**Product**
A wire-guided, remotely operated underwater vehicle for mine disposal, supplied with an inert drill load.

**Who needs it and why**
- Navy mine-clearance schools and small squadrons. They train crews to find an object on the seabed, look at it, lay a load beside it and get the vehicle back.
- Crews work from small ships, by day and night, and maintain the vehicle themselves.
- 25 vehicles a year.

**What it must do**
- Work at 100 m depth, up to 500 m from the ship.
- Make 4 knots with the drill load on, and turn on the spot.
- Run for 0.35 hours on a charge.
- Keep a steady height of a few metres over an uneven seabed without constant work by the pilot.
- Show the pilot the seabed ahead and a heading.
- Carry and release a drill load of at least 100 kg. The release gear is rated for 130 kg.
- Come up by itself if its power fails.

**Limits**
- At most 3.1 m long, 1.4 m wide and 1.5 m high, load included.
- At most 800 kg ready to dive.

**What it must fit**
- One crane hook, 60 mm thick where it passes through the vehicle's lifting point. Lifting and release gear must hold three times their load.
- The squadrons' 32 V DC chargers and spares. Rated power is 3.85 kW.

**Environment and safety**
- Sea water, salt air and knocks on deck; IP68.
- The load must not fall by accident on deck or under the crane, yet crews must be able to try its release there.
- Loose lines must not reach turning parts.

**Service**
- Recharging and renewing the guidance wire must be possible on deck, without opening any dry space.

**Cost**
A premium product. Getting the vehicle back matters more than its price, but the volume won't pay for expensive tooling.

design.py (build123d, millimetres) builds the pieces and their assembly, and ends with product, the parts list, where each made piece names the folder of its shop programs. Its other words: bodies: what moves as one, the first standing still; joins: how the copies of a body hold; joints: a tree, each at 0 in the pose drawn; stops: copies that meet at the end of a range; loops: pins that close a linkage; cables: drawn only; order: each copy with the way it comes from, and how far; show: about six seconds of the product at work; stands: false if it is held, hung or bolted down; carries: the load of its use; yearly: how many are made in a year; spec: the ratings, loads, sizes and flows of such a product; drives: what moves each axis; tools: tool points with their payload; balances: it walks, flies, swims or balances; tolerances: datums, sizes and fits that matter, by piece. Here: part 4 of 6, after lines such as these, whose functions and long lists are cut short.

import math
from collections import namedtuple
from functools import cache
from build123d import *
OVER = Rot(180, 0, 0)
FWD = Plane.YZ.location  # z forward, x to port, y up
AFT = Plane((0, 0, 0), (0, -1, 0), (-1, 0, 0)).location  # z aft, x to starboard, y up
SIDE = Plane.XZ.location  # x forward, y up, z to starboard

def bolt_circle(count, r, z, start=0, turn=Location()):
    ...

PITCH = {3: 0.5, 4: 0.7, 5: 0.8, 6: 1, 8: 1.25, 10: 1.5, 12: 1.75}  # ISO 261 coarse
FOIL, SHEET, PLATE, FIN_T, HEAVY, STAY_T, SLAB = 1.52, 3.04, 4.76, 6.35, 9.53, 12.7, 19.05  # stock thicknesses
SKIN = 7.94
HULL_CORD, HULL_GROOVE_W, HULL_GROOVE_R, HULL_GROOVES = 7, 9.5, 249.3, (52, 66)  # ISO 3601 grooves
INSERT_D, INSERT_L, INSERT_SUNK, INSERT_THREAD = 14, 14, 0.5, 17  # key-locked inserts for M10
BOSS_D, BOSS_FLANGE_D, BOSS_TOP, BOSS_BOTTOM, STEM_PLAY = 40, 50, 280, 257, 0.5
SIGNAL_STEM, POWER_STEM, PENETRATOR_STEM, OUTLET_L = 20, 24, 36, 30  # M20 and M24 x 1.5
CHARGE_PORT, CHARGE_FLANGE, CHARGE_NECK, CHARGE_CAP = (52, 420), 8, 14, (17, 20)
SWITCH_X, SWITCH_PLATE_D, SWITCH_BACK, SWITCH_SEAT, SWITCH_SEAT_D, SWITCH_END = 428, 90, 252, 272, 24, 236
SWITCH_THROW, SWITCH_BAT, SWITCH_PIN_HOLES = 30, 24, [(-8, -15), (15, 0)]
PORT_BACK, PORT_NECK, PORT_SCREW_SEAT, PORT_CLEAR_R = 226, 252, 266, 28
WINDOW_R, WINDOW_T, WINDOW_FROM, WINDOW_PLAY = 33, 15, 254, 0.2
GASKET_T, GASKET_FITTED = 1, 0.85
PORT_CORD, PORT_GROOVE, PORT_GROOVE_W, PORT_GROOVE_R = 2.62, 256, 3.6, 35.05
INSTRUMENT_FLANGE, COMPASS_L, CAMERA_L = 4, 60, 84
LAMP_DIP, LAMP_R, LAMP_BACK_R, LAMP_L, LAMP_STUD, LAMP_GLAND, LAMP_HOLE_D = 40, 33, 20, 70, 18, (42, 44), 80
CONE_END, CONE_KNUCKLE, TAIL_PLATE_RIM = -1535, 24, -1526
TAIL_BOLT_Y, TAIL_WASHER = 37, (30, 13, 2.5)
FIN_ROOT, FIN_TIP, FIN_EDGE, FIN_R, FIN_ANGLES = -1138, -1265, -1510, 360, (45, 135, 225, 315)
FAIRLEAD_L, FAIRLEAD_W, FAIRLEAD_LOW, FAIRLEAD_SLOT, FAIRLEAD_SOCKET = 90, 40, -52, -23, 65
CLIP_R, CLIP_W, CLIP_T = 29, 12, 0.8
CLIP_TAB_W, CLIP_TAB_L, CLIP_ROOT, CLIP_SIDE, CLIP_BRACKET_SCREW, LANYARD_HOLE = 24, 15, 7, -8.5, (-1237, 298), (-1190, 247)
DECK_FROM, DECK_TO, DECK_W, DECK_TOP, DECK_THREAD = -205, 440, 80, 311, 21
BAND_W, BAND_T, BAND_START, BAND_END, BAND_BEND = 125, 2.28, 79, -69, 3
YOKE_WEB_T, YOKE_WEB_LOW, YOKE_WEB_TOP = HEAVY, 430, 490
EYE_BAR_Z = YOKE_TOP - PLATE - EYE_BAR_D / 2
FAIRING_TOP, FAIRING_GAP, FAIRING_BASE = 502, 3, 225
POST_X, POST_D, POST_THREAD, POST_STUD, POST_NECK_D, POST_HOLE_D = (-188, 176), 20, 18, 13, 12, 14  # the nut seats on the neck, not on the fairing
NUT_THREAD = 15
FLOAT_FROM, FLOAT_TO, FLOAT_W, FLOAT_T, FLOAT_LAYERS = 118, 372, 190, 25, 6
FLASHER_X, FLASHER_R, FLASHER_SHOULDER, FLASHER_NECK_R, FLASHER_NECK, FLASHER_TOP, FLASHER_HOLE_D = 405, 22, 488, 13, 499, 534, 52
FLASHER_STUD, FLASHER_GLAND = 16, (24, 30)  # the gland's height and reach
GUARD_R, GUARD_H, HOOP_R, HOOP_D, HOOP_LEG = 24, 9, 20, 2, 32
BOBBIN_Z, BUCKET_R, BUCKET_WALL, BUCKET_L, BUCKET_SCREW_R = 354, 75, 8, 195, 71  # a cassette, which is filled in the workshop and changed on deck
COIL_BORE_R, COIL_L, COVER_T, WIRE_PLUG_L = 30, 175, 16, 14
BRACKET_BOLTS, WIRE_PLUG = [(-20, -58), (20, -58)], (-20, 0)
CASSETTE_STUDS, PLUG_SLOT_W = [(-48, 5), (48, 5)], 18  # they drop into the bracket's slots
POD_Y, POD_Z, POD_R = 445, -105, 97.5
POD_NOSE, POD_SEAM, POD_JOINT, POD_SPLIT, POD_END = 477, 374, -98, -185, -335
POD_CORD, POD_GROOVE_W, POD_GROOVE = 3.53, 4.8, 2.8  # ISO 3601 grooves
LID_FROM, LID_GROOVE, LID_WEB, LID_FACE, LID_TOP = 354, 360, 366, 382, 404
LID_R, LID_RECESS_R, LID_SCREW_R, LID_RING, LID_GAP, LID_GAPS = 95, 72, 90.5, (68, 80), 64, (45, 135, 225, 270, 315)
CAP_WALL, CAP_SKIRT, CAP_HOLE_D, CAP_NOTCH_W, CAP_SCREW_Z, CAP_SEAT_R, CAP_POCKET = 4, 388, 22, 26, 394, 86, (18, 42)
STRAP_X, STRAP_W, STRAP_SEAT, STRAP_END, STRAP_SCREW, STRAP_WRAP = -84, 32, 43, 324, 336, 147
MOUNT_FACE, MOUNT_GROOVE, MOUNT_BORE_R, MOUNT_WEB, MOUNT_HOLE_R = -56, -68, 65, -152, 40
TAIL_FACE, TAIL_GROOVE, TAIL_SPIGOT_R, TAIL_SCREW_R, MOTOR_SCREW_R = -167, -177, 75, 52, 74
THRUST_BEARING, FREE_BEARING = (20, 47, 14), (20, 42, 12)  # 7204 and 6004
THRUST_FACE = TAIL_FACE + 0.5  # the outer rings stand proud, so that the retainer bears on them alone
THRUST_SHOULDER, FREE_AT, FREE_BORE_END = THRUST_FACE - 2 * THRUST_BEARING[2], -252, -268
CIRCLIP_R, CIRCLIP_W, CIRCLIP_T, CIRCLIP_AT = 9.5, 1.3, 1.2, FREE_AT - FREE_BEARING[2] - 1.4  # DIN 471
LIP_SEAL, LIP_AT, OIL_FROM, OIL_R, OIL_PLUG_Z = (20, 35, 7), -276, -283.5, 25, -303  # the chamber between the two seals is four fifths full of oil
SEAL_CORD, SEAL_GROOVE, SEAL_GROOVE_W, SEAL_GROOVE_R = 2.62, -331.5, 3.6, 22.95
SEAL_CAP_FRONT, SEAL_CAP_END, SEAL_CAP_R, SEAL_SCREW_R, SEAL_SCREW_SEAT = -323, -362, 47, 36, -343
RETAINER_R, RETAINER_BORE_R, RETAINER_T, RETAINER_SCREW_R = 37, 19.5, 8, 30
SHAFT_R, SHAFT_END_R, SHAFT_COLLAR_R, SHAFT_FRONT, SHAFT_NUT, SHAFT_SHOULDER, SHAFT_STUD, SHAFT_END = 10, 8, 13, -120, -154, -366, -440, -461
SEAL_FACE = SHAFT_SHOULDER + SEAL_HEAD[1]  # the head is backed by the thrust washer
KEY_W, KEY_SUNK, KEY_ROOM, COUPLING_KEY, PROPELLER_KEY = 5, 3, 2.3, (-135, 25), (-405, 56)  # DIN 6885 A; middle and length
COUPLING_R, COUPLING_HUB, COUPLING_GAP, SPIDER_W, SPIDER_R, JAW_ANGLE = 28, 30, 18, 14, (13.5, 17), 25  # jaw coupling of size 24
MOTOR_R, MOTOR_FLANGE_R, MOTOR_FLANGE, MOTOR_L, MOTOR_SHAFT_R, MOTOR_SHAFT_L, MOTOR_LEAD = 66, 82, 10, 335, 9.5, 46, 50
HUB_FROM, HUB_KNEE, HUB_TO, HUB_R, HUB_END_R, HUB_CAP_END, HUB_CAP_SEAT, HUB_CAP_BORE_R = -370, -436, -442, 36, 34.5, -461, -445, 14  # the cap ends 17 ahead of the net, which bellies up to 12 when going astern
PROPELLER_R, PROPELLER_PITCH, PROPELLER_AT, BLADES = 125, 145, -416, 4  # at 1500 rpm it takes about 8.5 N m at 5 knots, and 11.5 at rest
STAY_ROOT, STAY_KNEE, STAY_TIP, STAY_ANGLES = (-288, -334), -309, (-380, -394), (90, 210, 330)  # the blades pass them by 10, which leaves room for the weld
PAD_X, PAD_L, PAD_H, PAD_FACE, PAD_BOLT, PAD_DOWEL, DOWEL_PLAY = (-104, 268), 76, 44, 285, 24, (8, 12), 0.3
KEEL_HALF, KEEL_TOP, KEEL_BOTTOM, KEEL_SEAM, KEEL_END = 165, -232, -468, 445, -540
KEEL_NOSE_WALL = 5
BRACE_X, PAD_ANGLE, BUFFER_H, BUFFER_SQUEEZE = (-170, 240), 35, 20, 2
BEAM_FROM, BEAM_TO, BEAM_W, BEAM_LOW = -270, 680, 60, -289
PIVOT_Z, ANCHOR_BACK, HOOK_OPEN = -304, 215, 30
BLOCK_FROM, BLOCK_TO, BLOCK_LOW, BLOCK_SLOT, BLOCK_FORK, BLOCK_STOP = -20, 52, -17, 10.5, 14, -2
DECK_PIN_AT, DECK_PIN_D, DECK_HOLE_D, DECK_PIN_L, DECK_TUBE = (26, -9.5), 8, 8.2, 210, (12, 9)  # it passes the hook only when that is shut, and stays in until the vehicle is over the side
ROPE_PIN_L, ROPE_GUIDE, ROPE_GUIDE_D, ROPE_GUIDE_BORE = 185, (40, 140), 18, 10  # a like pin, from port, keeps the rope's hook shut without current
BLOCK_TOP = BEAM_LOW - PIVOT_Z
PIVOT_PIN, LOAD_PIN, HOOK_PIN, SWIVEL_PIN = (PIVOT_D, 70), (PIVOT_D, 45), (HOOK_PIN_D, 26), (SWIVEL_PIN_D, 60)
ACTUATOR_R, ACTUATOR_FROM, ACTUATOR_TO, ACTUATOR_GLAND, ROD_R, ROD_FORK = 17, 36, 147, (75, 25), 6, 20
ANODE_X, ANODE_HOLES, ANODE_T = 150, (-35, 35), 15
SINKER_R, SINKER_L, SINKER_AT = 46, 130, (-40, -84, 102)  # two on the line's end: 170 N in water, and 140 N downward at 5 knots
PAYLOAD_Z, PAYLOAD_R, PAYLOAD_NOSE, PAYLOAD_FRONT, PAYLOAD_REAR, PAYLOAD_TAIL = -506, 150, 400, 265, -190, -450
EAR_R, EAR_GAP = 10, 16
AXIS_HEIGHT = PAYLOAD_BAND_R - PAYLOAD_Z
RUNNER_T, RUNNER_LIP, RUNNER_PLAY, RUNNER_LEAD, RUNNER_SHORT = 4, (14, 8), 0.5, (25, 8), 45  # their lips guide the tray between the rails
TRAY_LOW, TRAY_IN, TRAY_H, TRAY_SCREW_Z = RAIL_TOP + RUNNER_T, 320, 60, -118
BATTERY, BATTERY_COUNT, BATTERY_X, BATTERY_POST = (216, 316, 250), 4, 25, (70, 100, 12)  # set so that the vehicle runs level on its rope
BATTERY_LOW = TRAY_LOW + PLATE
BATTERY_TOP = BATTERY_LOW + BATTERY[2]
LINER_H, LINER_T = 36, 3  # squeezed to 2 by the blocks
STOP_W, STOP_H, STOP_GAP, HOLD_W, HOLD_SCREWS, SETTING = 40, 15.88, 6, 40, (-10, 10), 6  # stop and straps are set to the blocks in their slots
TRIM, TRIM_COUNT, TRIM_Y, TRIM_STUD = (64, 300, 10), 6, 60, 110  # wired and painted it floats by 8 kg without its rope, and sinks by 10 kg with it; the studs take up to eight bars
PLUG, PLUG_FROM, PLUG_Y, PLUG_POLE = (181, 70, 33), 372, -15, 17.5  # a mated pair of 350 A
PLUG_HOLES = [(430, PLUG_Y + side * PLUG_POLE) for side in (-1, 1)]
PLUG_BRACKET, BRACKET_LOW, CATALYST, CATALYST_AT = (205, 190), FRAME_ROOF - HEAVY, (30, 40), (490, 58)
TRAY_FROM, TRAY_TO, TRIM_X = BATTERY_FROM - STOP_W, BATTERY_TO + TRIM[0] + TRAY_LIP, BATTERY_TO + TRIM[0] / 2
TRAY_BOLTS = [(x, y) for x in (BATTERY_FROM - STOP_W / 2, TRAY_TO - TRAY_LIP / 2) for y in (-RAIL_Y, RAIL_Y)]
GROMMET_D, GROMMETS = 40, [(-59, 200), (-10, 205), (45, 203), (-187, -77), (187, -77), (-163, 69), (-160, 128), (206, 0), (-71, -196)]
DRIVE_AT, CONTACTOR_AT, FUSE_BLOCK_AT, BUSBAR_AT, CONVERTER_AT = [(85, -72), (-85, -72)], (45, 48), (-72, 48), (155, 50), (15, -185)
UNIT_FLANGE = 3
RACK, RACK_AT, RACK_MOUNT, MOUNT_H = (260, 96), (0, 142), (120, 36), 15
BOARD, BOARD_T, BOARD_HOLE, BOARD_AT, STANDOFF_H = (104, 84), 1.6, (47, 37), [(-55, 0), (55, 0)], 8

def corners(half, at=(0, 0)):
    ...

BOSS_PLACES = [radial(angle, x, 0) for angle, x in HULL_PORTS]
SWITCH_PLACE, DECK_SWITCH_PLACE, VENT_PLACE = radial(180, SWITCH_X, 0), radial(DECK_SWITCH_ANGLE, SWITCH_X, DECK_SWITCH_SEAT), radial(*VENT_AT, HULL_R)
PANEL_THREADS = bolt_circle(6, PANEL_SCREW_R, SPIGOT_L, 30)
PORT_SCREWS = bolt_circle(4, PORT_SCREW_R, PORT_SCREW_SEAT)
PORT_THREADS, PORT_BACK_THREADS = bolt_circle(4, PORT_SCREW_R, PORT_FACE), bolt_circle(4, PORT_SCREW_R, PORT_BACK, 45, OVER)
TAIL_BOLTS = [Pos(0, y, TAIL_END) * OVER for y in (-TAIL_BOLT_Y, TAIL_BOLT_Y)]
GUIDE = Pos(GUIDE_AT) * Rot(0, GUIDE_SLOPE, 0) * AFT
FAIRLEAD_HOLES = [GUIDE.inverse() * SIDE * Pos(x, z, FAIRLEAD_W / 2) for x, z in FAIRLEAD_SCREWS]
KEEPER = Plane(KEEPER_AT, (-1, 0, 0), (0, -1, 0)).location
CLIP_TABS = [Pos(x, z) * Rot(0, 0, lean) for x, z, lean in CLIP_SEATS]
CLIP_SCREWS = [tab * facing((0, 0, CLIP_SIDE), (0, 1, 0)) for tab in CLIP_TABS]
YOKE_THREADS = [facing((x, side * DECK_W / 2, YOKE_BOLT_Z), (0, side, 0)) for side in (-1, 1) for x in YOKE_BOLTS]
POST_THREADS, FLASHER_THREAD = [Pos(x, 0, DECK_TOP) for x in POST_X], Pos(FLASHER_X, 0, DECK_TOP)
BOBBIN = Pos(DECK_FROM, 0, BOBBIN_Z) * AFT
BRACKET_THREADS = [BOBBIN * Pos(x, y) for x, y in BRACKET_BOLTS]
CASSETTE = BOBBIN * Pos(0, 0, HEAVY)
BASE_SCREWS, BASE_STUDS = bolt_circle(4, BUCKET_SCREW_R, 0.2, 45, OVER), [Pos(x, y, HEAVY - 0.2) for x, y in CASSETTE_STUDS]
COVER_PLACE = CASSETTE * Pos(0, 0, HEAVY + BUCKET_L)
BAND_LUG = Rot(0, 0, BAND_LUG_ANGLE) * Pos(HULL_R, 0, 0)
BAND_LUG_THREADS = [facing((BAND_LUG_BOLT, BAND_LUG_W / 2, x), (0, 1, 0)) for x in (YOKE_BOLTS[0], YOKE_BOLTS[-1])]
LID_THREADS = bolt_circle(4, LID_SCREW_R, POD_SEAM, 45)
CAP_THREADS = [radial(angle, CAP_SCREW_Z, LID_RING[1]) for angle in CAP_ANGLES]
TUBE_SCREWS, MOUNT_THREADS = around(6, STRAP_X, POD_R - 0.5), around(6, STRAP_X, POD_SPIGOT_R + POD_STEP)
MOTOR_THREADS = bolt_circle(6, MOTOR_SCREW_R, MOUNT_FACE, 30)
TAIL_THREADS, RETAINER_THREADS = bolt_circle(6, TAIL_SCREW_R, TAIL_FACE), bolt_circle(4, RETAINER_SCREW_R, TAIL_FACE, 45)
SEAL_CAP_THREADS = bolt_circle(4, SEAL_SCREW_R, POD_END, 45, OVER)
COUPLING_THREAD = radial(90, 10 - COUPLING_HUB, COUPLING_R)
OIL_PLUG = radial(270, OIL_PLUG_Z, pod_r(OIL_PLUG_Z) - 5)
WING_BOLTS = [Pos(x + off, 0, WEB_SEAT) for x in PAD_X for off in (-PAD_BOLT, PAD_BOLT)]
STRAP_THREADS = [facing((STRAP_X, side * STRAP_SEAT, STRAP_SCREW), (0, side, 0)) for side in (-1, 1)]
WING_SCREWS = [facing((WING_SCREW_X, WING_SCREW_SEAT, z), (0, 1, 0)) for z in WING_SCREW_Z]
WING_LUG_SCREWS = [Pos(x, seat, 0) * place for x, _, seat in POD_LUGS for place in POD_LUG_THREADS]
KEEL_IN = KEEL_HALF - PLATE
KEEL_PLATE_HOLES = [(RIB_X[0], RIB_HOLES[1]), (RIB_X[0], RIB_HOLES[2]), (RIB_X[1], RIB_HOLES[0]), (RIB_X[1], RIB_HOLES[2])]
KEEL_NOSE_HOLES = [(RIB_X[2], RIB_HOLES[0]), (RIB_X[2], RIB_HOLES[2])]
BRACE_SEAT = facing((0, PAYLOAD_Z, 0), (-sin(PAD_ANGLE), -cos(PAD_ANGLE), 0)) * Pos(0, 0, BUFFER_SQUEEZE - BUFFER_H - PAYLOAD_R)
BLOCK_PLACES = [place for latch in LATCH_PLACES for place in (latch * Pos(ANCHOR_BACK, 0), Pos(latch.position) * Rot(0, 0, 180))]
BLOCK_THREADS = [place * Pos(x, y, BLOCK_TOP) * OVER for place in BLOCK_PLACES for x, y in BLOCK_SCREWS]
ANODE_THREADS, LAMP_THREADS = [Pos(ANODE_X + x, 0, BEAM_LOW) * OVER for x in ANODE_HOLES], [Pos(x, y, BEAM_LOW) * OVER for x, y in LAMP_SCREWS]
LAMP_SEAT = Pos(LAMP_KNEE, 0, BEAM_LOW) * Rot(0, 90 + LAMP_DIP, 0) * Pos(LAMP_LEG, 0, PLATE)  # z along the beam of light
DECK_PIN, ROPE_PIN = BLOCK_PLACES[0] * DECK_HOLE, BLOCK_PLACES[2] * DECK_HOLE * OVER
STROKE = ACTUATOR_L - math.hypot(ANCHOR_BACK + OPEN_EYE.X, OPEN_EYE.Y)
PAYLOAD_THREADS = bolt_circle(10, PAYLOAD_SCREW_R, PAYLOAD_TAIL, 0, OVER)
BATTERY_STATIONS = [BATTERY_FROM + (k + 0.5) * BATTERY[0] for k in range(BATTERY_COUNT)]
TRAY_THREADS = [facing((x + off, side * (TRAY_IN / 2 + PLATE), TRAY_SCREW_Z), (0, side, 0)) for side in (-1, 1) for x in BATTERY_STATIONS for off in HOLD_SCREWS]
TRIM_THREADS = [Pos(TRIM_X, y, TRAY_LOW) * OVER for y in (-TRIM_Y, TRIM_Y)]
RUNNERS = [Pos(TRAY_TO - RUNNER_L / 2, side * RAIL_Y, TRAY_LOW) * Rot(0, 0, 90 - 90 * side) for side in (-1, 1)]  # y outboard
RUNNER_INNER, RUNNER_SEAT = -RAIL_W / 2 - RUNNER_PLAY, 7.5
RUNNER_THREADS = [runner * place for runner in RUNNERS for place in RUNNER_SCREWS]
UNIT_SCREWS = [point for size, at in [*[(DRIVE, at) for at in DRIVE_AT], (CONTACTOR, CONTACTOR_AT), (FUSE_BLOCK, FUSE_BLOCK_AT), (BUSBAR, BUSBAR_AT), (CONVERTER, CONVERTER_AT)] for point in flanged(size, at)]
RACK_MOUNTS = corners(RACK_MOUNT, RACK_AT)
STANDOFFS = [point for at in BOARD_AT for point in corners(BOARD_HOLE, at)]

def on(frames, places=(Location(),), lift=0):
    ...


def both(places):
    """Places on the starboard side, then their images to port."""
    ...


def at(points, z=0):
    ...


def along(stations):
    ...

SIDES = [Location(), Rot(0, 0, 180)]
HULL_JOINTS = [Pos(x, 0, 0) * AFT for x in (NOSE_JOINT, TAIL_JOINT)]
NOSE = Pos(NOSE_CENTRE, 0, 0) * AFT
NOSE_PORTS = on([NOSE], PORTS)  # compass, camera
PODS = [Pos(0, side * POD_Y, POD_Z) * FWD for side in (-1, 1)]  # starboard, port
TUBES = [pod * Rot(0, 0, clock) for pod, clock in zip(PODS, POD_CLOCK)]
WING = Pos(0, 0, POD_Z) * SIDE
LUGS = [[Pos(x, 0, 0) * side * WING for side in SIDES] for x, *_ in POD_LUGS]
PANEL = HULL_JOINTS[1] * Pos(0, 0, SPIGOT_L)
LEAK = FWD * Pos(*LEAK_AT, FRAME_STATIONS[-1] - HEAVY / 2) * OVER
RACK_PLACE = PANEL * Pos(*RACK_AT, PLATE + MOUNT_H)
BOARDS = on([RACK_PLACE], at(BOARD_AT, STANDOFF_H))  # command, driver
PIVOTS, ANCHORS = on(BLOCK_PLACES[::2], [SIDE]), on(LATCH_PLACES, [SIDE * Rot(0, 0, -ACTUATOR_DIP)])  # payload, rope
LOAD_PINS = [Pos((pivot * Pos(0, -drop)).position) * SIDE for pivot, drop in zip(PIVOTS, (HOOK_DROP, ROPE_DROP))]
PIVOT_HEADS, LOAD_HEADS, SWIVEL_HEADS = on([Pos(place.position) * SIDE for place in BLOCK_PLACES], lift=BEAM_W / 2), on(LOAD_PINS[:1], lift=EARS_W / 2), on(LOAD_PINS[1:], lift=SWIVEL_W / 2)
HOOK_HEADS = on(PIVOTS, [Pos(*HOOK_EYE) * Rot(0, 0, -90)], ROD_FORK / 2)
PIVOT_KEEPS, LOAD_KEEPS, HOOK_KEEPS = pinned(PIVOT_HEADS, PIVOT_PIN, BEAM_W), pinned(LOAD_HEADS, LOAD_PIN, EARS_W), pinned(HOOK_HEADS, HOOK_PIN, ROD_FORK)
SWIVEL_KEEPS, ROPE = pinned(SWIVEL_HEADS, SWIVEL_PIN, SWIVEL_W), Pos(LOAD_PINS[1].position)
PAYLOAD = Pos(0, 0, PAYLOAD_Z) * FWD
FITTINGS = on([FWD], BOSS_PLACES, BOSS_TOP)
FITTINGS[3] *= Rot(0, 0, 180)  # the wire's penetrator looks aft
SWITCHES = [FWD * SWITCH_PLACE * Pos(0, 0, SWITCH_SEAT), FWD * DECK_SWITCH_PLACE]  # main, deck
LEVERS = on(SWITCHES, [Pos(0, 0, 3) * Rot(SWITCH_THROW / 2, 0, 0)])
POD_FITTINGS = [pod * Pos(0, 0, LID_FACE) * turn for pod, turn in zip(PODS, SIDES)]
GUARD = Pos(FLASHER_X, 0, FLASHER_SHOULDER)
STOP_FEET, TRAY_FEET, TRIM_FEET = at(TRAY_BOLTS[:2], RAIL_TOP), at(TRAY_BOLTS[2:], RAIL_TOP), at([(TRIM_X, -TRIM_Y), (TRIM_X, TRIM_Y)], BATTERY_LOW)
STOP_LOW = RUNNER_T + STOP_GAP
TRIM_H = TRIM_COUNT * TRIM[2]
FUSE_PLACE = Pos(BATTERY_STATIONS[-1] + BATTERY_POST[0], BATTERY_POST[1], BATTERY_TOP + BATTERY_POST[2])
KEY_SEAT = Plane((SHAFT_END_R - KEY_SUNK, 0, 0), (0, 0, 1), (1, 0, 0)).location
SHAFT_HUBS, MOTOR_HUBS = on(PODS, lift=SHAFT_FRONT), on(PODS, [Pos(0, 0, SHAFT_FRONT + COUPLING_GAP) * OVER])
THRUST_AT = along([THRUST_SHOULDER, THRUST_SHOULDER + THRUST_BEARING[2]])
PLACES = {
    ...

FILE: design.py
    "Motor penetrator": FITTINGS[:2] + POD_FITTINGS, "Charging socket": FITTINGS[2:3], "Charging cap": on(FITTINGS[2:3], lift=CHARGE_FLANGE), "Signal penetrator": FITTINGS[3:8], "Depth gauge": FITTINGS[8:],
    "Power nut": on([FWD], BOSS_PLACES[:3], BOSS_BOTTOM - POWER_STEM / 2) + on(PODS, lift=LID_WEB - POWER_STEM / 2), "Penetrator nut": on([FWD], BOSS_PLACES[3:], BOSS_BOTTOM - SIGNAL_STEM / 2),
    "Main switch": SWITCHES[:1], "Switch lever": LEVERS[:1], "Deck switch": SWITCHES[1:], "Deck switch lever": LEVERS[1:],
    "Screw plug": on(PODS, [OIL_PLUG]), "Relief valve": [FWD * VENT_PLACE],

    "Nose shell": [NOSE], "Port seat": NOSE_PORTS, "Port ring": NOSE_PORTS, "Window": NOSE_PORTS,
    "Window gasket": on(NOSE_PORTS, along([WINDOW_FROM - GASKET_T, WINDOW_FROM + WINDOW_T])), "Window O-ring": on(NOSE_PORTS, lift=PORT_GROOVE + PORT_GROOVE_W / 2),
    "Port screw": on(NOSE_PORTS, PORT_SCREWS), "Instrument screw": on(NOSE_PORTS, PORT_BACK_THREADS, INSTRUMENT_FLANGE),
    "Compass": on(NOSE_PORTS[:1], lift=PORT_BACK), "Camera": on(NOSE_PORTS[1:], lift=PORT_BACK),
    "Lamp bracket": [Location()], "Lamp screw": on(LAMP_THREADS, lift=PLATE), "Lamp": [LAMP_SEAT], "Lamp glass": [LAMP_SEAT], "Lamp nut": on([LAMP_SEAT], [OVER], PLATE),

    "Tail shell": [FWD], "Tail dome": [FWD], "Tail boss": [FWD * Pos(0, 0, CONE_END + SKIN)], "Tail plate": [FWD],
    "Tail washer": on([FWD], TAIL_BOLTS), "Tail bolt": on([FWD], TAIL_BOLTS, TAIL_WASHER[2]), "Fin": [Rot(angle, 0, 0) * SIDE for angle in FIN_ANGLES], "Top fin": [SIDE], "Bottom fin": [OVER * SIDE],
    "Fairlead": [GUIDE], "Bell mouth": [GUIDE], "Guide tube": [GUIDE], "Keeper pin": [GUIDE * KEEPER], "Fairlead screw": on([GUIDE], FAIRLEAD_HOLES),
    "Fin nut": [*on([GUIDE], [place * OVER for place in FAIRLEAD_HOLES], FAIRLEAD_W), SIDE * Pos(*CLIP_BRACKET_SCREW, -FIN_T / 2) * OVER],
    "Clip bracket": [SIDE], "Clip bracket screw": [SIDE * Pos(*CLIP_BRACKET_SCREW, FIN_T / 2 + SHEET)],
    "Hose clip": [SIDE * tab * Pos(0, 0, CLIP_SIDE) * Rot(-90, 0, 0) for tab in CLIP_TABS], "Clip screw": on([SIDE], CLIP_SCREWS, CLIP_T), "Clip nut": on([SIDE], [place * OVER for place in CLIP_SCREWS], SHEET),

    "Band": on(SIDES, [FWD]), "Band screw": on(on(SIDES, [FWD * BAND_LUG]), BAND_LUG_THREADS, BAND_T), "Yoke": [FWD], "Yoke web": on([FWD, AFT], lift=(BAND_W - YOKE_WEB_T) / 2 - 5), "Yoke screw": on(YOKE_THREADS, lift=BAND_T + PLATE),
    "Eye bar": [Pos(0, 0, EYE_BAR_Z) * FWD], "Eye foot": on([Pos(0, 0, EYE_BAR_Z)], [FWD, AFT]), "Lifting eye": [SIDE],
    "Fairing": [Location()], "Fairing post": POST_THREADS, "Fairing tab": [Pos(POST_X[0], 0, FAIRING_TOP)], "Fairing nut": [Pos(POST_X[0], 0, FAIRING_TOP + SHEET), Pos(POST_X[1], 0, FAIRING_TOP)],
    "Float layer": along([DECK_TOP + k * FLOAT_T for k in range(FLOAT_LAYERS)]), "Flasher": [FLASHER_THREAD], "Flasher lens": [Pos(FLASHER_X, 0, FLASHER_NECK)],
    "Guard ring": [GUARD * Rot(0, 0, 45)], "Guard hoop": [GUARD * Pos(0, 0, k * HOOP_D) * Rot(0, 0, 45 + 90 * k) * SIDE for k in range(2)],
    "Bobbin bracket": [BOBBIN], "Bracket screw": on(BRACKET_THREADS, lift=HEAVY - 0.2), "Cassette nut": on(on([BOBBIN], at(CASSETTE_STUDS)), [OVER]),
    "Bobbin base": [CASSETTE], "Cassette stud": on([CASSETTE], BASE_STUDS), "Bobbin bucket": on([CASSETTE], lift=HEAVY), "Bucket screw": on([CASSETTE], BASE_SCREWS),
    "Wire coil": on([CASSETTE], lift=HEAVY), "Wire socket": [CASSETTE * Pos(*WIRE_PLUG) * OVER], "Bobbin cover": [COVER_PLACE], "Cover screw": on([COVER_PLACE], bolt_circle(4, BUCKET_SCREW_R, COVER_T, 45)),

    "Starboard support": [WING], "Port support": both([WING])[1:], "Support dowel": both(on([WING], at([(x, 0) for x in PAD_X], PAD_FACE - PAD_DOWEL[1]))), "Support screw": both(on([WING], WING_BOLTS)),
    "Edge screw": both(on([WING], WING_SCREWS)), "Pod lug": LUGS[0], "Rear pod lug": LUGS[1], "Lug screw": both(on([WING], WING_LUG_SCREWS)),
    "Pod strap": [Pos(STRAP_X, -POD_Y, POD_Z) * AFT, Pos(STRAP_X, POD_Y, POD_Z) * FWD], "Strap screw": both(on([WING], STRAP_THREADS, FOIL)),
    "Pod tube": TUBES, "Pod lid": TUBES, "Lid screw": on(TUBES, LID_THREADS, LID_FACE - POD_SEAM), "Tube screw": on(TUBES, TUBE_SCREWS),
    "Starboard pod cap": PODS[:1], "Port pod cap": PODS[1:], "Pod cap sleeve": on(TUBES, CAP_THREADS), "Pod cap screw": on(TUBES, CAP_THREADS, CAP_SEAT_R - LID_RING[1]),
    "Pod O-ring": on(PODS, along([MOUNT_GROOVE, LID_GROOVE]), POD_GROOVE_W / 2), "Pod tail O-ring": on(PODS, lift=TAIL_GROOVE + POD_GROOVE_W / 2), "Seal cap O-ring": on(PODS, lift=SEAL_GROOVE + SEAL_GROOVE_W / 2),
    "Motor mount": PODS, "Motor stator": on(PODS, lift=MOUNT_FACE), "Motor rotor": on(PODS, lift=MOUNT_FACE), "Motor screw": on(PODS, MOTOR_THREADS, MOTOR_FLANGE),
    "Shaft hub": SHAFT_HUBS, "Motor hub": MOTOR_HUBS, "Coupling spider": on(SHAFT_HUBS, lift=COUPLING_GAP / 2),
    "Shaft hub screw": on(SHAFT_HUBS, [COUPLING_THREAD], SHAFT_END_R + 16 - COUPLING_R), "Motor hub screw": on(MOTOR_HUBS, [COUPLING_THREAD], MOTOR_SHAFT_R + 16 - COUPLING_R),
    "Pod tail": PODS, "Pod tail screw": on(PODS, TAIL_THREADS, MOUNT_WEB - TAIL_FACE), "Bearing retainer": PODS, "Retainer screw": on(PODS, RETAINER_THREADS, THRUST_FACE - TAIL_FACE + RETAINER_T),
    "Propeller shaft": PODS, "Thrust bearing inner ring": on(PODS, THRUST_AT), "Thrust bearing outer ring": on(PODS, THRUST_AT), "Shaft nut": on(PODS, lift=THRUST_FACE), "Circlip": on(PODS, lift=CIRCLIP_AT + CIRCLIP_W - CIRCLIP_T),
    "Free bearing inner ring": on(PODS, lift=FREE_AT - FREE_BEARING[2]), "Free bearing outer ring": on(PODS, lift=FREE_AT - FREE_BEARING[2]),
    "Lip seal": on(PODS, [Pos(0, 0, LIP_AT) * OVER]), "Face seal head": on(PODS, [Pos(0, 0, SEAL_FACE) * OVER]), "Face seal seat": on(PODS, lift=SEAL_FACE),
    "Seal cap": PODS, "Seal cap screw": on(PODS, SEAL_CAP_THREADS, POD_END - SEAL_SCREW_SEAT),
    "Coupling key": on(PODS, [Pos(0, 0, COUPLING_KEY[0]) * KEY_SEAT]), "Propeller key": on(PODS, [Pos(0, 0, PROPELLER_KEY[0]) * KEY_SEAT]),
    "Thrust washer": PODS, "Starboard propeller": PODS[:1], "Port propeller": PODS[1:], "Hub cap": PODS, "Propeller nut": on(PODS, [Pos(0, 0, HUB_CAP_SEAT) * OVER]),
    "Duct": PODS, "Stay": on(PODS, [Rot(0, 0, angle) * SIDE for angle in STAY_ANGLES]), "Net": PODS,

    "Starboard keel plate": [Location()], "Port keel plate": [Location()], "Keel nose": [Location()], "Keel sleeve": both(on([SIDE], at(KEEL_NOSE_HOLES, KEEL_IN))),
    "Keel screw": both(on([SIDE], at(KEEL_PLATE_HOLES, KEEL_HALF) + at(KEEL_NOSE_HOLES, KEEL_IN + KEEL_NOSE_WALL))),
    "Latch block": BLOCK_PLACES[:1], "Rope block": BLOCK_PLACES[2:3], "Anchor block": BLOCK_PLACES[1::2], "Latch screw": on(BLOCK_THREADS, lift=BLOCK_TOP - BLOCK_LOW),
    "Deck tube": [DECK_PIN], "Deck pin": on([DECK_PIN], lift=KEEL_HALF), "Rope pin": on([ROPE_PIN], lift=ROPE_GUIDE[1]),
    "Pivot pin": PIVOT_HEADS, "Pivot washer": PIVOT_KEEPS[0], "Pivot split pin": PIVOT_KEEPS[1], "Hook": PIVOTS[:1], "Rope hook": PIVOTS[1:], "Hook pin": HOOK_HEADS, "Hook washer": HOOK_KEEPS[0], "Hook split pin": HOOK_KEEPS[1],

    "Load pin": LOAD_HEADS, "Load washer": LOAD_KEEPS[0], "Load split pin": LOAD_KEEPS[1], "Swivel pin": SWIVEL_HEADS, "Swivel washer": SWIVEL_KEEPS[0], "Swivel split pin": SWIVEL_KEEPS[1],
    "Payload actuator": ANCHORS[:1], "Payload actuator rod": ANCHORS[:1], "Rope actuator": ANCHORS[1:], "Rope actuator rod": ANCHORS[1:],
    "Sway pad": both([Pos(x, 0, 0) * FWD * BRACE_SEAT for x in BRACE_X]), "Anode": [Pos(ANODE_X, 0, BEAM_LOW) * OVER], "Anode screw": on(ANODE_THREADS, lift=ANODE_T),
    "Rope swivel": LOAD_PINS[1:], "Drag rope": [ROPE], "Rope sinker": both([ROPE * Pos(SINKER_AT)]),
    "Payload nose": [Pos(0, 0, PAYLOAD_Z) * AFT], "Payload body": [PAYLOAD], "Payload tail": [PAYLOAD], "Payload band": [PAYLOAD], "Payload plate": [PAYLOAD], "Payload filling": [PAYLOAD],
    "Payload screw": on([PAYLOAD], PAYLOAD_THREADS, HEAVY), "Payload ear": on(LOAD_PINS[:1], along([side * (EAR_GAP + HEAVY) / 2 for side in (1, -1)])),

    "Battery tray": [Location()], "Tray liner": on([Pos(BATTERY_X, 0, TRAY_LOW + TRAY_H - LINER_H / 2 - 2)], [side * SIDE for side in SIDES], TRAY_IN / 2),
    "Battery": [Pos(x, 0, BATTERY_LOW) for x in BATTERY_STATIONS], "Hold-down": [Pos(x, 0, BATTERY_TOP + FOIL) * OVER * FWD for x in BATTERY_STATIONS],
    "Hold-down screw": on(TRAY_THREADS, lift=FOIL), "Main fuse": [FUSE_PLACE], "Battery stop": [Pos(TRAY_BOLTS[0][0], 0, TRAY_LOW + STOP_GAP)],
    "Stop sleeve": STOP_FEET, "Stop washer": on(STOP_FEET, lift=STOP_LOW + STOP_H), "Stop screw": on(STOP_FEET, lift=STOP_LOW + STOP_H + 1.6),
    "Tray runner": RUNNERS, "Runner screw": on(RUNNER_THREADS, lift=RUNNER_SEAT), "Runner sleeve": TRAY_FEET, "Tray washer": on(TRAY_FEET, lift=RUNNER_T + PLATE), "Tray screw": on(TRAY_FEET, lift=RUNNER_T + PLATE + 1.6),
    "Plug bracket": along([BRACKET_LOW]), "Battery plug": along([BRACKET_LOW]), "Plug screw": on(at(PLUG_HOLES, BRACKET_LOW), [OVER], PLUG[2]), "Catalyst": [Pos(*CATALYST_AT, BRACKET_LOW) * OVER],
    "Trim stud": TRIM_THREADS, "Trim weight": [Pos(TRIM_X, 0, BATTERY_LOW + k * TRIM[2]) for k in range(TRIM_COUNT)],
    "Trim clamp": [Pos(TRIM_X, 0, BATTERY_LOW + TRIM_H)], "Trim washer": on(TRIM_FEET, lift=TRIM_H + HEAVY), "Trim nut": on(TRIM_FEET, lift=TRIM_H + HEAVY + 1.6),
    "Power panel": [PANEL], "Grommet": on([PANEL], at(GROMMETS)), "Panel screw": on(HULL_JOINTS[1:], PANEL_THREADS, PLATE), "Motor drive": on([PANEL], at(DRIVE_AT, PLATE)), "Contactor": [PANEL * Pos(*CONTACTOR_AT, PLATE)],
    "Fuse block": [PANEL * Pos(*FUSE_BLOCK_AT, PLATE)], "Busbar": [PANEL * Pos(*BUSBAR_AT, PLATE)], "Converter": [PANEL * Pos(*CONVERTER_AT, PLATE)], "Leak probe": [LEAK],
    "Unit screw": on([PANEL], at(UNIT_SCREWS, PLATE + UNIT_FLANGE)), "Rack mount": on([PANEL], at(RACK_MOUNTS, PLATE)), "Board rack": [RACK_PLACE], "Rack screw": on([RACK_PLACE], at(corners(RACK_MOUNT), SHEET)),
    "Standoff": on([RACK_PLACE], at(STANDOFFS)), "Command board": BOARDS[:1], "Driver board": BOARDS[1:], "Board screw": on([RACK_PLACE], at(STANDOFFS, STANDOFF_H + BOARD_T)),
}
HULL = Pos(0, 0, AXIS_HEIGHT)
PLACES = {name: on([HULL], places) for name, places in PLACES.items()}


# ---------------------------------------------------------------- pieces
HULL_ALLOY, BAR_ALLOY, STAINLESS, ACETAL = "aluminium 5052-H32", "aluminium 6061-T6", "stainless steel 316", "acetal (POM)"
YELLOW, ORANGE, BLACK, BRIGHT, ALUMINIUM = "#e9be1a paint", "#ff4a12 paint", "black paint", "stainless steel", "aluminium"
MADE = {
    (HULL_ALLOY, YELLOW): ["Hull shell", "Socket ring", "Frame", "Cable tray", "Rail", "Plug bracket", "Band lug", "Keel rib", "Sway brace", "Nose shell", "Tail shell", "Tail dome", "Fin", "Top fin", "Bottom fin", "Clip bracket", "Stay",
                           "Starboard keel plate", "Port keel plate", "Lamp bracket"],
    (BAR_ALLOY, YELLOW): ["Spigot ring", "Hull boss", "Power boss", "Switch plate", "Deck beam", "Keel beam", "Pod pad", "Port seat", "Port ring", "Tail boss", "Tail plate", "Pod tube", "Pod lug", "Rear pod lug",
                          "Pod lid", "Motor mount", "Pod tail", "Seal cap", "Duct", "Rope hanger"],
    ("aluminium A356", YELLOW): ["Starboard support", "Port support"],
    ("PA12", YELLOW): ["Starboard pod cap", "Port pod cap", "Keel nose"],
    ("aluminium A356", "#3a2c1e paint"): ["Starboard propeller", "Port propeller"],
    ("PA12", "#d9d2b4 plastic"): ["Fairlead", "Bell mouth"],
    (ACETAL, "#e6dcbc plastic"): ["Bobbin bucket", "Bobbin cover", "Tray runner"],
    ("phenolic laminate", "#4a1c14 plastic"): ["Guide tube"],
    ("acrylic", "clear"): ["Window"],
    ("rubber EPDM", "black rubber"): ["Window gasket"],
    ("foam", "#e8e0c8 plastic"): ["Float layer"],  # rigid closed-cell polyurethane of 250 kg/m3, for 150 m
    ("foam", "black rubber"): ["Tray liner"],
    ("ABS", ORANGE): ["Fairing"],
    (HULL_ALLOY, ORANGE): ["Fairing tab"],
    (STAINLESS, ORANGE): ["Fairing nut"],
    (STAINLESS, BLACK): ["Lifting eye", "Eye foot"],
    (STAINLESS, BRIGHT): ["Band", "Yoke", "Yoke web", "Eye bar", "Fairing post", "Guard ring", "Guard hoop", "Pod strap", "Propeller shaft", "Thrust washer", "Latch block", "Rope block", "Anchor block", "Deck tube", "Hold-down"],
    ("phosphor bronze", "bronze"): ["Hook", "Rope hook"],
    (BAR_ALLOY, "black anodised aluminium"): ["Joint cup"],
    (BAR_ALLOY, ALUMINIUM): ["Bearing retainer", "Hub cap", "Payload plate"],
    (HULL_ALLOY, ALUMINIUM): ["Bobbin bracket", "Bobbin base", "Battery tray", "Battery stop", "Trim clamp", "Power panel", "Board rack"],
    (HULL_ALLOY, "#54421e paint"): ["Payload nose", "Payload body", "Payload tail", "Payload ear"],
    (HULL_ALLOY, "#2c3440 paint"): ["Payload band"],
    ("FR4", "green"): ["Command board", "Driver board"],
}
STANDARD = {  # all A4 stainless
    "ISO4762 M10x20": ["Joint screw", "Band screw"], "ISO4762 M10x25": ["Yoke screw"], "ISO4762 M10x30": ["Support screw"], "ISO4762 M8x20": ["Lug screw"], "ISO4762 M8x25": ["Tray screw"], "ISO4762 M8x45": ["Stop screw"],
    "ISO4762 M6x16": ["Panel screw", "Lamp screw"], "ISO4762 M6x20": ["Clip bracket screw", "Motor screw"], "ISO4762 M6x25": ["Pod tail screw", "Anode screw"], "ISO4762 M6x40": ["Plug screw"], "ISO4762 M4x16": ["Payload screw"], "ISO4762 M6x45": ["Latch screw"],
    "ISO4762 M4x8": ["Unit screw"], "ISO4762 M4x12": ["Runner screw"], "ISO4762 M5x12": ["Port screw", "Instrument screw"], "ISO4762 M5x16": ["Lid screw", "Retainer screw", "Seal cap screw"],
    "ISO10642 M4x20": ["Bucket screw"], "ISO4762 M4x25": ["Cover screw"], "ISO4762 M3x6": ["Board screw"], "ISO4017 M12x45": ["Tail bolt"], "ISO4017 M4x10": ["Clip screw"], "ISO10642 M8x25": ["Bracket screw"], "ISO10642 M6x20": ["Tube screw"],
    "ISO7380 M8x16": ["Keel screw"], "ISO7380 M4x6": ["Hold-down screw"], "ISO7380 M6x10": ["Strap screw", "Edge screw"], "ISO7380 M6x16": ["Pod cap screw"], "ISO7380 M6x50": ["Fairlead screw"], "ISO7380 M4x8": ["Rack screw"],
    "ISO7040 M12": ["Propeller nut"], "ISO7040 M10": ["Lamp nut"], "ISO7040 M8": ["Trim nut"], "ISO7040 M6": ["Fin nut"], "ISO10511 M4": ["Clip nut"], "ISO4035 M20x1.5": ["Penetrator nut"], "ISO4035 M24x1.5": ["Power nut"],
    "ISO10642 M6x35": ["Cassette stud"], "DIN466 M6": ["Cassette nut"], "ISO7089 M12": ["Swivel washer"], "ISO7089 M8": ["Stop washer", "Tray washer", "Trim washer"],
    f"ISO4017 M8x{TRIM_STUD}": ["Trim stud"], "ISO4026 M5x16": ["Shaft hub screw", "Motor hub screw"], "ISO2338 8x24": ["Support dowel"], "ISO7089 M10": ["Pivot washer", "Load washer"], "ISO7089 M6": ["Hook washer"], "STANDOFF M3x8": ["Standoff"],
}
LOCKED = ["Lamp screw", "Edge screw", "Cassette stud", "Runner screw", "Instrument screw", "Band screw", "Yoke screw", "Keel screw", "Strap screw", "Lug screw", "Support screw", "Bracket screw", "Latch screw", "Lid screw", "Tube screw", "Motor screw", "Pod tail screw",
          "Retainer screw", "Seal cap screw", "Shaft hub screw", "Motor hub screw", "Hold-down screw", "Stop screw", "Trim stud", "Panel screw", "Unit screw", "Rack screw", "Board screw"]
PATCHED = ["Plug screw", "Tray screw"]  # thread lock would crack the plug's polycarbonate, and the tray is often taken out
DARK_HEADS = ["Joint screw", "Tail bolt", "Edge screw", "Keel screw", "Port screw", "Pod cap screw"]
O_RINGS = {"Hull O-ring": (490, HULL_CORD), "Window O-ring": (65, PORT_CORD), "Pod O-ring": (160, POD_CORD), "Pod tail O-ring": (140, POD_CORD), "Seal cap O-ring": (44.5, SEAL_CORD)}  # stretched about 2 % on their spigots


def titled(name):
    return name + ", thread lock" * (name in LOCKED) + ", nylon patch" * (name in PATCHED)


def thread(male, d, start, end, place=Location(), pitch=None):
    return {"male": male, "d": d, "pitch": pitch or PITCH[d], "from": [*(place * Pos(0, 0, start)).position], "to": [*(place * Pos(0, 0, end)).position]}


def unit(name, material, finish, grams, *threads):
    return {"bought": name, "material": material, "finish": finish, "grams": grams, **({"threads": list(threads)} if threads else {})}


MOTOR = "permanent-magnet brushed DC motor 32 V 1.6 kW, 10 N m at 1500 rpm, with tachometer, thermal switch and suppression"
SWITCH = "sealed toggle switch M16x1.5, 2 positions with detent, 48 V 5 A, 300 m"
DECK_SWITCH = "sealed toggle switch M16x1.5, momentary with return spring, 48 V 5 A, 300 m"
PAYLOAD_ACTUATOR = "sealed linear actuator 32 V 2 A, 1200 N, 15 mm/s, self-locking, with end switches and potentiometer, 300 m"
ROPE_ACTUATOR = "sealed linear actuator 32 V 2 A, 1200 N, 15 mm/s, held out by current, free without, 250 N return spring, with end switches and potentiometer, 300 m"
FLASHER = "underwater flashing beacon 32 V 5 W, 300 m"
LAMP = "underwater halogen searchlight 32 V 100 W, beam 40 degrees, with stud M10, 300 m"
CHARGING = "charging socket M24x1.5 with face O-ring, 2 x 50 A, watertight vent membrane 24 l/h at 0.02 bar, and sealing cap, which opens its vent bore, 300 m"
STEM, LARGE_STEM = (thread(True, d, -1, -PENETRATOR_STEM, pitch=1.5) for d in (SIGNAL_STEM, POWER_STEM))
BOUGHT = {
    "Motor stator": unit(MOTOR, "steel", "dark grey paint", 10500), "Motor rotor": unit(MOTOR, "steel and copper", "copper", 8500),
    **{name: unit(f"jaw coupling hub, size 24, bore {2 * r:g} with keyway", "aluminium", ALUMINIUM, 200, thread(False, 5, 0, r - COUPLING_R, COUPLING_THREAD)) for name, r in (("Shaft hub", SHAFT_END_R), ("Motor hub", MOTOR_SHAFT_R))},
    "Coupling spider": unit("jaw coupling spider, size 24, 92 Shore A, 35 N m", "TPU", "orange plastic", 18),
    "Circlip": unit("shaft circlip DIN 471 20 x 1.2, groove 19 x 1.3", "spring steel", "blackened spring steel", 1.3),
    "Thrust bearing inner ring": unit("angular contact ball bearing 7204 B, 20 x 47 x 14, universal pair", "bearing steel 100Cr6", "bright steel", 40),
    "Thrust bearing outer ring": unit("angular contact ball bearing 7204 B, 20 x 47 x 14, universal pair", "bearing steel 100Cr6", "bright steel", 70),
    "Free bearing inner ring": {"bought": "BEARING 6004"}, "Free bearing outer ring": {"bought": "BEARING 6004"},
    "Shaft nut": unit("bearing lock nut KMK 4, M20x1, with locking insert", "steel", "bright steel", 30, thread(False, 20, 0, 9, pitch=1)),
    "Lip seal": unit("rotary shaft seal 20 x 35 x 7, type A, nbr", "rubber NBR", "black rubber", 10),
    "Face seal head": unit("bellows face seal head EN 12756, 20 x 36 x 30, carbon and NBR, 12 bar", "rubber NBR", "black rubber", 45),
    "Face seal seat": unit("face seal seat EN 12756, 20 x 35 x 7.5, ceramic in an NBR cup", "rubber NBR", "white plastic", 22),
    "Coupling key": unit("parallel key DIN6885 A 5 x 5 x 25, stainless", STAINLESS, BRIGHT, 4.7), "Propeller key": unit("parallel key DIN6885 A 5 x 5 x 56, stainless", STAINLESS, BRIGHT, 10.8),
    "Net": {**unit("knotted nylon netting, 20 mm mesh, with draw cord", "nylon netting", "#e8d9a0 plastic", 45), "flexible": True},
    "Pod cap sleeve": unit("spacer sleeve 11 x 6.6 x 6, stainless", STAINLESS, BRIGHT, 2.9), "Keel sleeve": unit("spacer sleeve 12 x 9 x 5, stainless", STAINLESS, BRIGHT, 2),
    "Stop sleeve": unit("spacer sleeve 12 x 9 x 10, stainless", STAINLESS, BRIGHT, 4), "Runner sleeve": unit("spacer sleeve 12 x 9 x 4, stainless", STAINLESS, BRIGHT, 1.6),
    "Tail washer": unit("washer 13 x 30 x 2.5, stainless", STAINLESS, YELLOW, 11.4),
    "Joint insert": unit("key-locking thread insert M10 in M14x1.5, 14 long, screw-locking, coated stainless", STAINLESS, BRIGHT, 8.3, thread(True, INSERT_D, 0, -INSERT_L, pitch=PITCH[10]), thread(False, 10, 0, -INSERT_L)),
    "Relief valve": unit("relief valve M10x1 with captive NBR seal, opens outward at 0.03 bar, tight to 300 m, stainless", STAINLESS, BRIGHT, 18, thread(True, 10, 0, -8, pitch=1)),
    "Charging socket": unit(CHARGING, STAINLESS, BRIGHT, 200, LARGE_STEM, thread(True, POWER_STEM, CHARGE_FLANGE, CHARGE_FLANGE + CHARGE_NECK, pitch=1.5)),
    "Charging cap": unit(CHARGING, STAINLESS, BRIGHT, 88, thread(False, POWER_STEM, 0, CHARGE_NECK, pitch=1.5)),
    "Keeper pin": unit("detent pin 5 x 30 with pull ring, stainless", STAINLESS, BRIGHT, 8.6), "Deck pin": unit("ball lock pin 8 x 200, stainless", STAINLESS, BRIGHT, 120),
    "Rope pin": unit("ball lock pin 8 x 175, stainless", STAINLESS, BRIGHT, 110),
    "Screw plug": unit("screw plug DIN908 M10x1 with captive NBR seal, stainless", STAINLESS, BRIGHT, 7.3, thread(True, 10, 0, -8, pitch=1)),
    "Motor penetrator": unit("hull penetrator M24x1.5 with face O-ring, keyed plugs inside and out, 2 x 150 A and 4 signal cores, 300 m", STAINLESS, BRIGHT, 420, LARGE_STEM),
    "Signal penetrator": unit("hull penetrator M20x1.5 with face O-ring and keyed right-angle plug, 6 x 5 A, 300 m", STAINLESS, BRIGHT, 220, STEM),
    "Depth gauge": unit("through-hull pressure sensor M20x1.5 with face O-ring, 0 to 16 bar, 0.5 to 4.5 V", STAINLESS, BRIGHT, 210, STEM),
    "Main switch": unit(SWITCH, STAINLESS, BRIGHT, 50, thread(True, 16, 0, SWITCH_BACK - SWITCH_SEAT, pitch=1.5)), "Switch lever": unit(SWITCH, STAINLESS, "blackened steel", 5),
    "Deck switch": unit(DECK_SWITCH, STAINLESS, BRIGHT, 50, thread(True, 16, 0, SWITCH_BACK - SWITCH_SEAT, pitch=1.5)), "Deck switch lever": unit(DECK_SWITCH, STAINLESS, "blackened steel", 5),
    "Lamp": unit(LAMP, "aluminium", BLACK, 330, thread(True, 10, 0, -LAMP_STUD)), "Lamp glass": unit(LAMP, "glass", "clear", 42),
    "Camera": unit("low-light wide-angle television camera 12 V 4 W with carrier output of 0.5 to 3.5 MHz, flange mounted", "aluminium", BLACK, 520),
    "Compass": unit("gimballed compass with card and heading sensor 12 V, flange mounted", "aluminium", BLACK, 340),
    "Flasher": unit(FLASHER, "aluminium", BLACK, 420, thread(True, 10, 0, -FLASHER_STUD)), "Flasher lens": unit(FLASHER, "PC", "#c88a1e plastic", 15),
    "Hose clip": unit("worm-drive hose clip 50 to 70 with mounting hole, stainless", STAINLESS, BRIGHT, 28),
    "Wire coil": unit("coil of 1000 m miniature coaxial wire, wound for payout from inside", "copper and polyethylene", "dark grey plastic", 3400),
    "Wire socket": unit("watertight coaxial feed-through connector M12", STAINLESS, BRIGHT, 20, thread(True, 12, 0, -WIRE_PLUG_L)),
    "Payload actuator": unit(PAYLOAD_ACTUATOR, STAINLESS, BRIGHT, 620), "Payload actuator rod": unit(PAYLOAD_ACTUATOR, STAINLESS, "chrome", 85),
    "Rope actuator": unit(ROPE_ACTUATOR, STAINLESS, BRIGHT, 640), "Rope actuator rod": unit(ROPE_ACTUATOR, STAINLESS, "chrome", 85),
    **{f"{name} pin": unit(f"clevis pin ISO2341 B {d} x {length}, stainless", STAINLESS, BRIGHT, grams) for name, (d, length), grams in (("Pivot", PIVOT_PIN, 51), ("Load", LOAD_PIN, 35), ("Swivel", SWIVEL_PIN, 63), ("Hook", HOOK_PIN, 7))},
    **{f"{name} split pin": unit("opened split pin ISO1234 3.2 x 20, in 10 mm pin, stainless", STAINLESS, BRIGHT, 1.4) for name in ("Pivot", "Load")},
    "Swivel split pin": unit("opened split pin ISO1234 3.2 x 22, in 12 mm pin, stainless", STAINLESS, BRIGHT, 1.5),
    "Hook split pin": {**unit("opened split pin ISO1234 1.6 x 12, in 6 mm pin, stainless", STAINLESS, BRIGHT, 0.19), "flexible": True},
    "Sway pad": unit("rubber bump stop 30 x 20 with stainless stud M8", "rubber CR", "black rubber", 30, thread(True, 8, 0, -13)),
    "Anode": unit("zinc hull anode 120 x 50 x 15", "zinc", "zinc steel", 570),
    "Rope swivel": unit("wide jaw and eye swivel 12 mm, stainless, 12 kN", STAINLESS, BRIGHT, 220), "Drag rope": unit("braided polyester rope 8 mm x 3 m, 12 kN", "polyester", "#8a7a58 plastic", 150),
    "Rope sinker": unit("lead sinker 92 x 130, bored for 8 mm rope", "lead", "dark grey paint", 9500),
    "Payload filling": unit("concrete, poured as inert ballast", "concrete", "grey paint", 105000),  # mixed and poured in the shop
    "Battery": unit("sealed lead-acid battery block 8 V 145 Ah", "lead and polypropylene", "dark grey plastic", 44000,
                    *[thread(False, 8, BATTERY_POST[2], 0, Pos(side * BATTERY_POST[0], BATTERY_POST[1], BATTERY[2])) for side in (-1, 1)]),
    "Battery plug": unit("two-pole battery connector 350 A, keyed, a mated pair", "PC", "grey plastic", 640),
    "Catalyst": unit("hydrogen catalyst cartridge 30 x 40 with stud M8", STAINLESS, BRIGHT, 70, thread(True, 8, 0, -9)),
    "Trim weight": unit("lead trim bar 64 x 300 x 10", "lead", "dark grey paint", 2160),  # cast to order by a lead foundry
    "Motor drive": unit("four-quadrant DC motor drive, 45 W loss, cooled through its base; 24 to 48 V, 70 A lasting, 120 A peak, tachometer input, adjustable limit of battery current", "aluminium", ALUMINIUM, 950),
    "Contactor": unit("sealed two-pole DC contactor 48 V 2 x 200 A, coil 32 V 4 W", "PA6-GF30", "black plastic", 620), "Main fuse": unit("battery terminal fuse 250 A 58 V in a covered holder, M8", "PA6-GF30", "red plastic", 120, thread(True, 8, 0, -9)),
    "Fuse block": unit("sealed fuse block 300 A 58 V with four fuses: 2 x 125 A, 40 A and 15 A", "PA6-GF30", "black plastic", 280),
    "Busbar": unit("covered busbar 300 A with five studs", "PA6-GF30", "black plastic", 190), "Converter": unit("DC converter 18 to 48 V in, 12 V 3 A out", "aluminium", BLACK, 210),
    "Grommet": unit("rubber grommet for a 40 mm hole in 5 mm plate", "rubber CR", "black rubber", 6),
    "Leak probe": unit("leak probe M8 with two electrodes", "PA6-GF30", "blue plastic", 8, thread(True, 8, 0, -10)),
    "Rack mount": unit("rubber buffer mount 15 x 15 M4, stud 10 mm and tapped hole", "rubber NR", "black rubber", 7.6, thread(True, 4, 0, -10), thread(False, 4, MOUNT_H, MOUNT_H - 6)),
}
CUT_THREADS = {
    "Deck beam": [thread(False, 12, 0, -DECK_THREAD, place) for place in POST_THREADS],
    "Fairing post": [thread(True, 12, 0, -POST_THREAD), thread(True, 8, FAIRING_TOP - DECK_TOP, FAIRING_TOP - DECK_TOP + POST_STUD)],
    "Fairing nut": [thread(False, 8, 0, NUT_THREAD)],
}
PIECES = {name: {"folder": name.lower().replace(" ", "_").replace("-", "_"), "material": material, "finish": finish, **({"threads": CUT_THREADS[name]} if name in CUT_THREADS else {})}
          for (material, finish), names in MADE.items() for name in names}
PIECES |= {titled(name): {"bought": size, "material": STAINLESS, "finish": "blackened steel" if name in DARK_HEADS else BRIGHT} for size, names in STANDARD.items() for name in names}
PIECES |= {name: {"bought": f"ORING {bore}x{cord}", "material": "rubber NBR"} for name, (bore, cord) in O_RINGS.items()} | BOUGHT


# ---------------------------------------------------------------- bodies and joins
def copies(*names, share=0, of=1):
    """The copies of these pieces, or one of several equal shares of them."""
    return [f"{titled(name)}-{k + 1}" for name in names for n in [len(PLACES[name]) // of] for k in range(share * n, (share + 1) * n)]


def joined(how, these, to):
    """Each of these to one of those, in equal shares."""
    these, to = (copies(x) if isinstance(x, str) else x for x in (these, to))
    return [[copy, to[k * len(to) // len(these)], how] for k, copy in enumerate(these)]


def place_of(copy):
    name, number = copy.rsplit("-", 1)
    return PLACES[name.split(",")[0]][int(number) - 1]


def spot(place, x=0, y=0, z=0):
    return [round(v, 3) for v in (place * Pos(x, y, z)).position]


def way(place, x=0, y=0, z=1):
    return [round(v, 5) for v in (place * Pos(x, y, z)).position - place.position]


HANDS, LATCHES = ("starboard", "port"), ("payload", "rope")
TURNING = ["Motor rotor", "Motor hub", "Motor hub screw", "Coupling spider", "Shaft hub", "Shaft hub screw", "Coupling key", "Propeller shaft", "Thrust bearing inner ring", "Free bearing inner ring",
           "Circlip", "Shaft nut", "Face seal head", "Thrust washer", "Propeller key", "Hub cap", "Propeller nut"]
HOOKS, HOOK_BLOCKS = ("Hook-1", "Rope hook-1"), ("Latch block-1", "Rope block-1")
BODIES = {
    "hull": ["Hull shell-1"], "switch lever": ["Switch lever-1"], "deck switch lever": ["Deck switch lever-1"], "deck pin": ["Deck pin-1"], "rope pin": ["Rope pin-1"],
    **{f"{hand} propeller": [*copies(*TURNING, share=k, of=2), f"{hand.title()} propeller-1"] for k, hand in enumerate(HANDS)},
    **{f"{latch} hook": [HOOKS[k], *copies("Hook pin", "Hook washer", "Hook split pin", share=k, of=2)] for k, latch in enumerate(LATCHES)},
    **{f"{latch} {part}": [f"{latch.title()} {part}-1"] for latch in LATCHES for part in ("actuator", "actuator rod")},
    "payload": copies("Payload nose", "Payload body", "Payload tail", "Payload band", "Payload plate", "Payload filling", "Payload screw", "Payload ear", "Load pin", "Load washer", "Load split pin"),
    "rope": copies("Rope swivel", "Drag rope", "Rope sinker", "Swivel pin", "Swivel washer", "Swivel split pin"),
}
JOINS = [  # welds are TIG
    *[join for name in ("Frame", "Hull boss", "Power boss", "Switch plate", "Deck beam", "Keel beam", "Pod pad", "Band lug", "Keel rib", "Sway brace") for join in joined("weld", name, "Hull shell")],
    *joined("weld", "Spigot ring", ["Nose shell-1", "Hull shell-1"]), *joined("weld", "Socket ring", ["Hull shell-1", "Tail shell-1"]), *joined("weld", "Port seat", "Nose shell"),
    *[[copy, frame, "weld"] for copy in copies("Rail", "Cable tray") for frame in copies("Frame")], *[["Plug bracket-1", frame, "weld"] for frame in copies("Frame")[-2:]],
    *[join for name in ("Tail dome", "Tail boss", "Fin", "Top fin", "Bottom fin") for join in joined("weld", name, "Tail shell")], *joined("weld", "Deck tube", "Latch block"), *joined("weld", "Rope hanger", "Keel beam"),
    *joined("weld", "Stay", "Pod tail"), *joined("weld", "Stay", "Duct"), *joined("weld", "Pod lug", "Pod tube"), *joined("weld", "Rear pod lug", "Pod tube"),
    *joined("weld", "Eye foot", "Lifting eye"), *joined("weld", "Eye foot", "Eye bar"), *joined("weld", "Yoke web", "Eye bar"), *joined("weld", "Yoke web", "Yoke"), *joined("weld", "Guard hoop", "Guard ring"),
    *[join for name in ("Payload nose", "Payload tail", "Payload band") for join in joined("weld", name, "Payload body")], *joined("weld", "Payload ear", "Payload band"),
    *joined("press", "Support dowel", "Pod pad"), *joined("press", "Standoff", "Board rack"), *joined("press", "Runner sleeve", "Tray runner"), *joined("snap", "Keeper pin", "Fairlead"),
    *[join for name in ("Thrust bearing inner ring", "Free bearing inner ring", "Face seal head") for join in joined("press", name, "Propeller shaft")],
    *joined("snap", "Circlip", "Propeller shaft"), *joined("press", "Lip seal", "Pod tail"), *joined("press", "Face seal seat", "Seal cap"),
    *joined("glue", "Guide tube", "Bell mouth"), *joined("glue", "Guard ring", "Flasher"), *joined("glue", "Float layer", ["Deck beam-1", *copies("Float layer")[:-1]]),
    *joined("glue", "Pod cap sleeve", copies("Starboard pod cap", "Port pod cap")), *joined("tie", "Net", "Pod tail"), *joined("linked", "Drag rope", "Rope swivel"),
    *joined("glue", "Tray liner", "Battery tray"), *joined("linked", "Rope sinker", "Drag rope"), *joined("snap", "Hull O-ring", "Spigot ring"),
]
FALL, DRAWN = 250, DECK_PIN_L + 5
JOINTS = [
    *[{"name": f"{hand} propeller", "type": "hinge", "on": "hull", "moves": f"{hand} propeller", "at": spot(HULL * pod, z=PROPELLER_AT), "axis": [1, 0, 0]} for hand, pod in zip(HANDS, PODS)],
    *[joint for k, latch in enumerate(LATCHES) for joint in (
        {"name": f"{latch} hook", "type": "hinge", "on": "hull", "moves": f"{latch} hook", "at": spot(HULL * PIVOTS[k]), "axis": [0, 1, 0], "range": [0, HOOK_OPEN]},
        {"name": f"{latch} actuator", "type": "hinge", "on": "hull", "moves": f"{latch} actuator", "at": spot(HULL * ANCHORS[k]), "axis": [0, 1, 0], "range": [-6, 0]},
        {"name": f"{latch} actuator rod", "type": "slide", "on": f"{latch} actuator", "moves": f"{latch} actuator rod", "at": spot(HULL * ANCHORS[k], ACTUATOR_TO), "axis": way(ANCHORS[k], -1, 0, 0), "range": [0, round(STROKE + 0.3, 1)]},
        {"name": f"{latch} drop", "type": "slide", "on": "hull", "moves": latch, "at": spot(HULL * LOAD_PINS[k]), "axis": [0, 0, -1], "range": [0, FALL], "comes_out": True,
         "after": {f"{latch} hook": HOOK_OPEN}, "holds_by": "load"})],  # the hook holds it, and once that is open it falls by its own weight
    {"name": "main switch", "type": "hinge", "on": "hull", "moves": "switch lever", "at": spot(place_of("Switch lever-1")), "axis": [-1, 0, 0], "range": [0, SWITCH_THROW], "holds_by": ["Main switch-1", "Switch lever-1"]},
    {"name": "deck switch", "type": "hinge", "on": "hull", "moves": "deck switch lever", "at": spot(place_of("Deck switch lever-1")), "axis": [-1, 0, 0], "range": [0, SWITCH_THROW],
     "holds_by": ["Deck switch-1", "Deck switch lever-1"]},
    *[{"name": name, "type": "slide", "on": "hull", "moves": name, "at": spot(HULL * place), "axis": way(place), "range": [0, DRAWN], "loose": True} for name, place in (("deck pin", DECK_PIN), ("rope pin", ROPE_PIN))],
]


# ---------------------------------------------------------------- order of assembly
UP, DOWN, AHEAD, ASTERN = [0, 0, 1], [0, 0, -1], [1, 0, 0], [-1, 0, 0]
OUT_AHEAD, OUT_ASTERN, PORTWARD, STARBOARD = [1300, 0, 0], [-500, 0, 0], [0, 1, 0], [0, -1, 0]


def put(these, source=None, travel=0, **more):
    return {"put": [these] if isinstance(these, str) else these, **({"from": source, "travel": travel} if source else {}), **more}


def each(these, travel, axis=(0, 0, 1)):
    """One step a copy, along its own axis."""
    return [put(copy, way(place_of(copy), *axis), travel) for copy in (copies(these) if isinstance(these, str) else these)]


def reached_in(these, *moves, then):
    """One step a copy: the moves are in its own coordinates, from its place outward, and the last in the vehicle's."""
    return [put(copy, path=[*[way(place_of(copy), *move) for move in moves], then]) for copy in (copies(these) if isinstance(these, str) else these)]


def group(name, *steps):
    return {"group": name, "steps": list(steps)}


def port_steps(k, instrument):
    def own(name):
        return copies(name, share=k, of=2)
    return [*each(own("Window gasket")[:1], 40), *each(own("Window O-ring"), 40), *each(own("Window"), 40), *each(own("Window gasket")[1:], 20), *each(own("Port ring"), 30), *each(own("Port screw"), 30),
            *reached_in([instrument], (0, 0, -20), then=OUT_ASTERN), *reached_in(own("Instrument screw"), (0, 0, 105), then=OUT_ASTERN)]
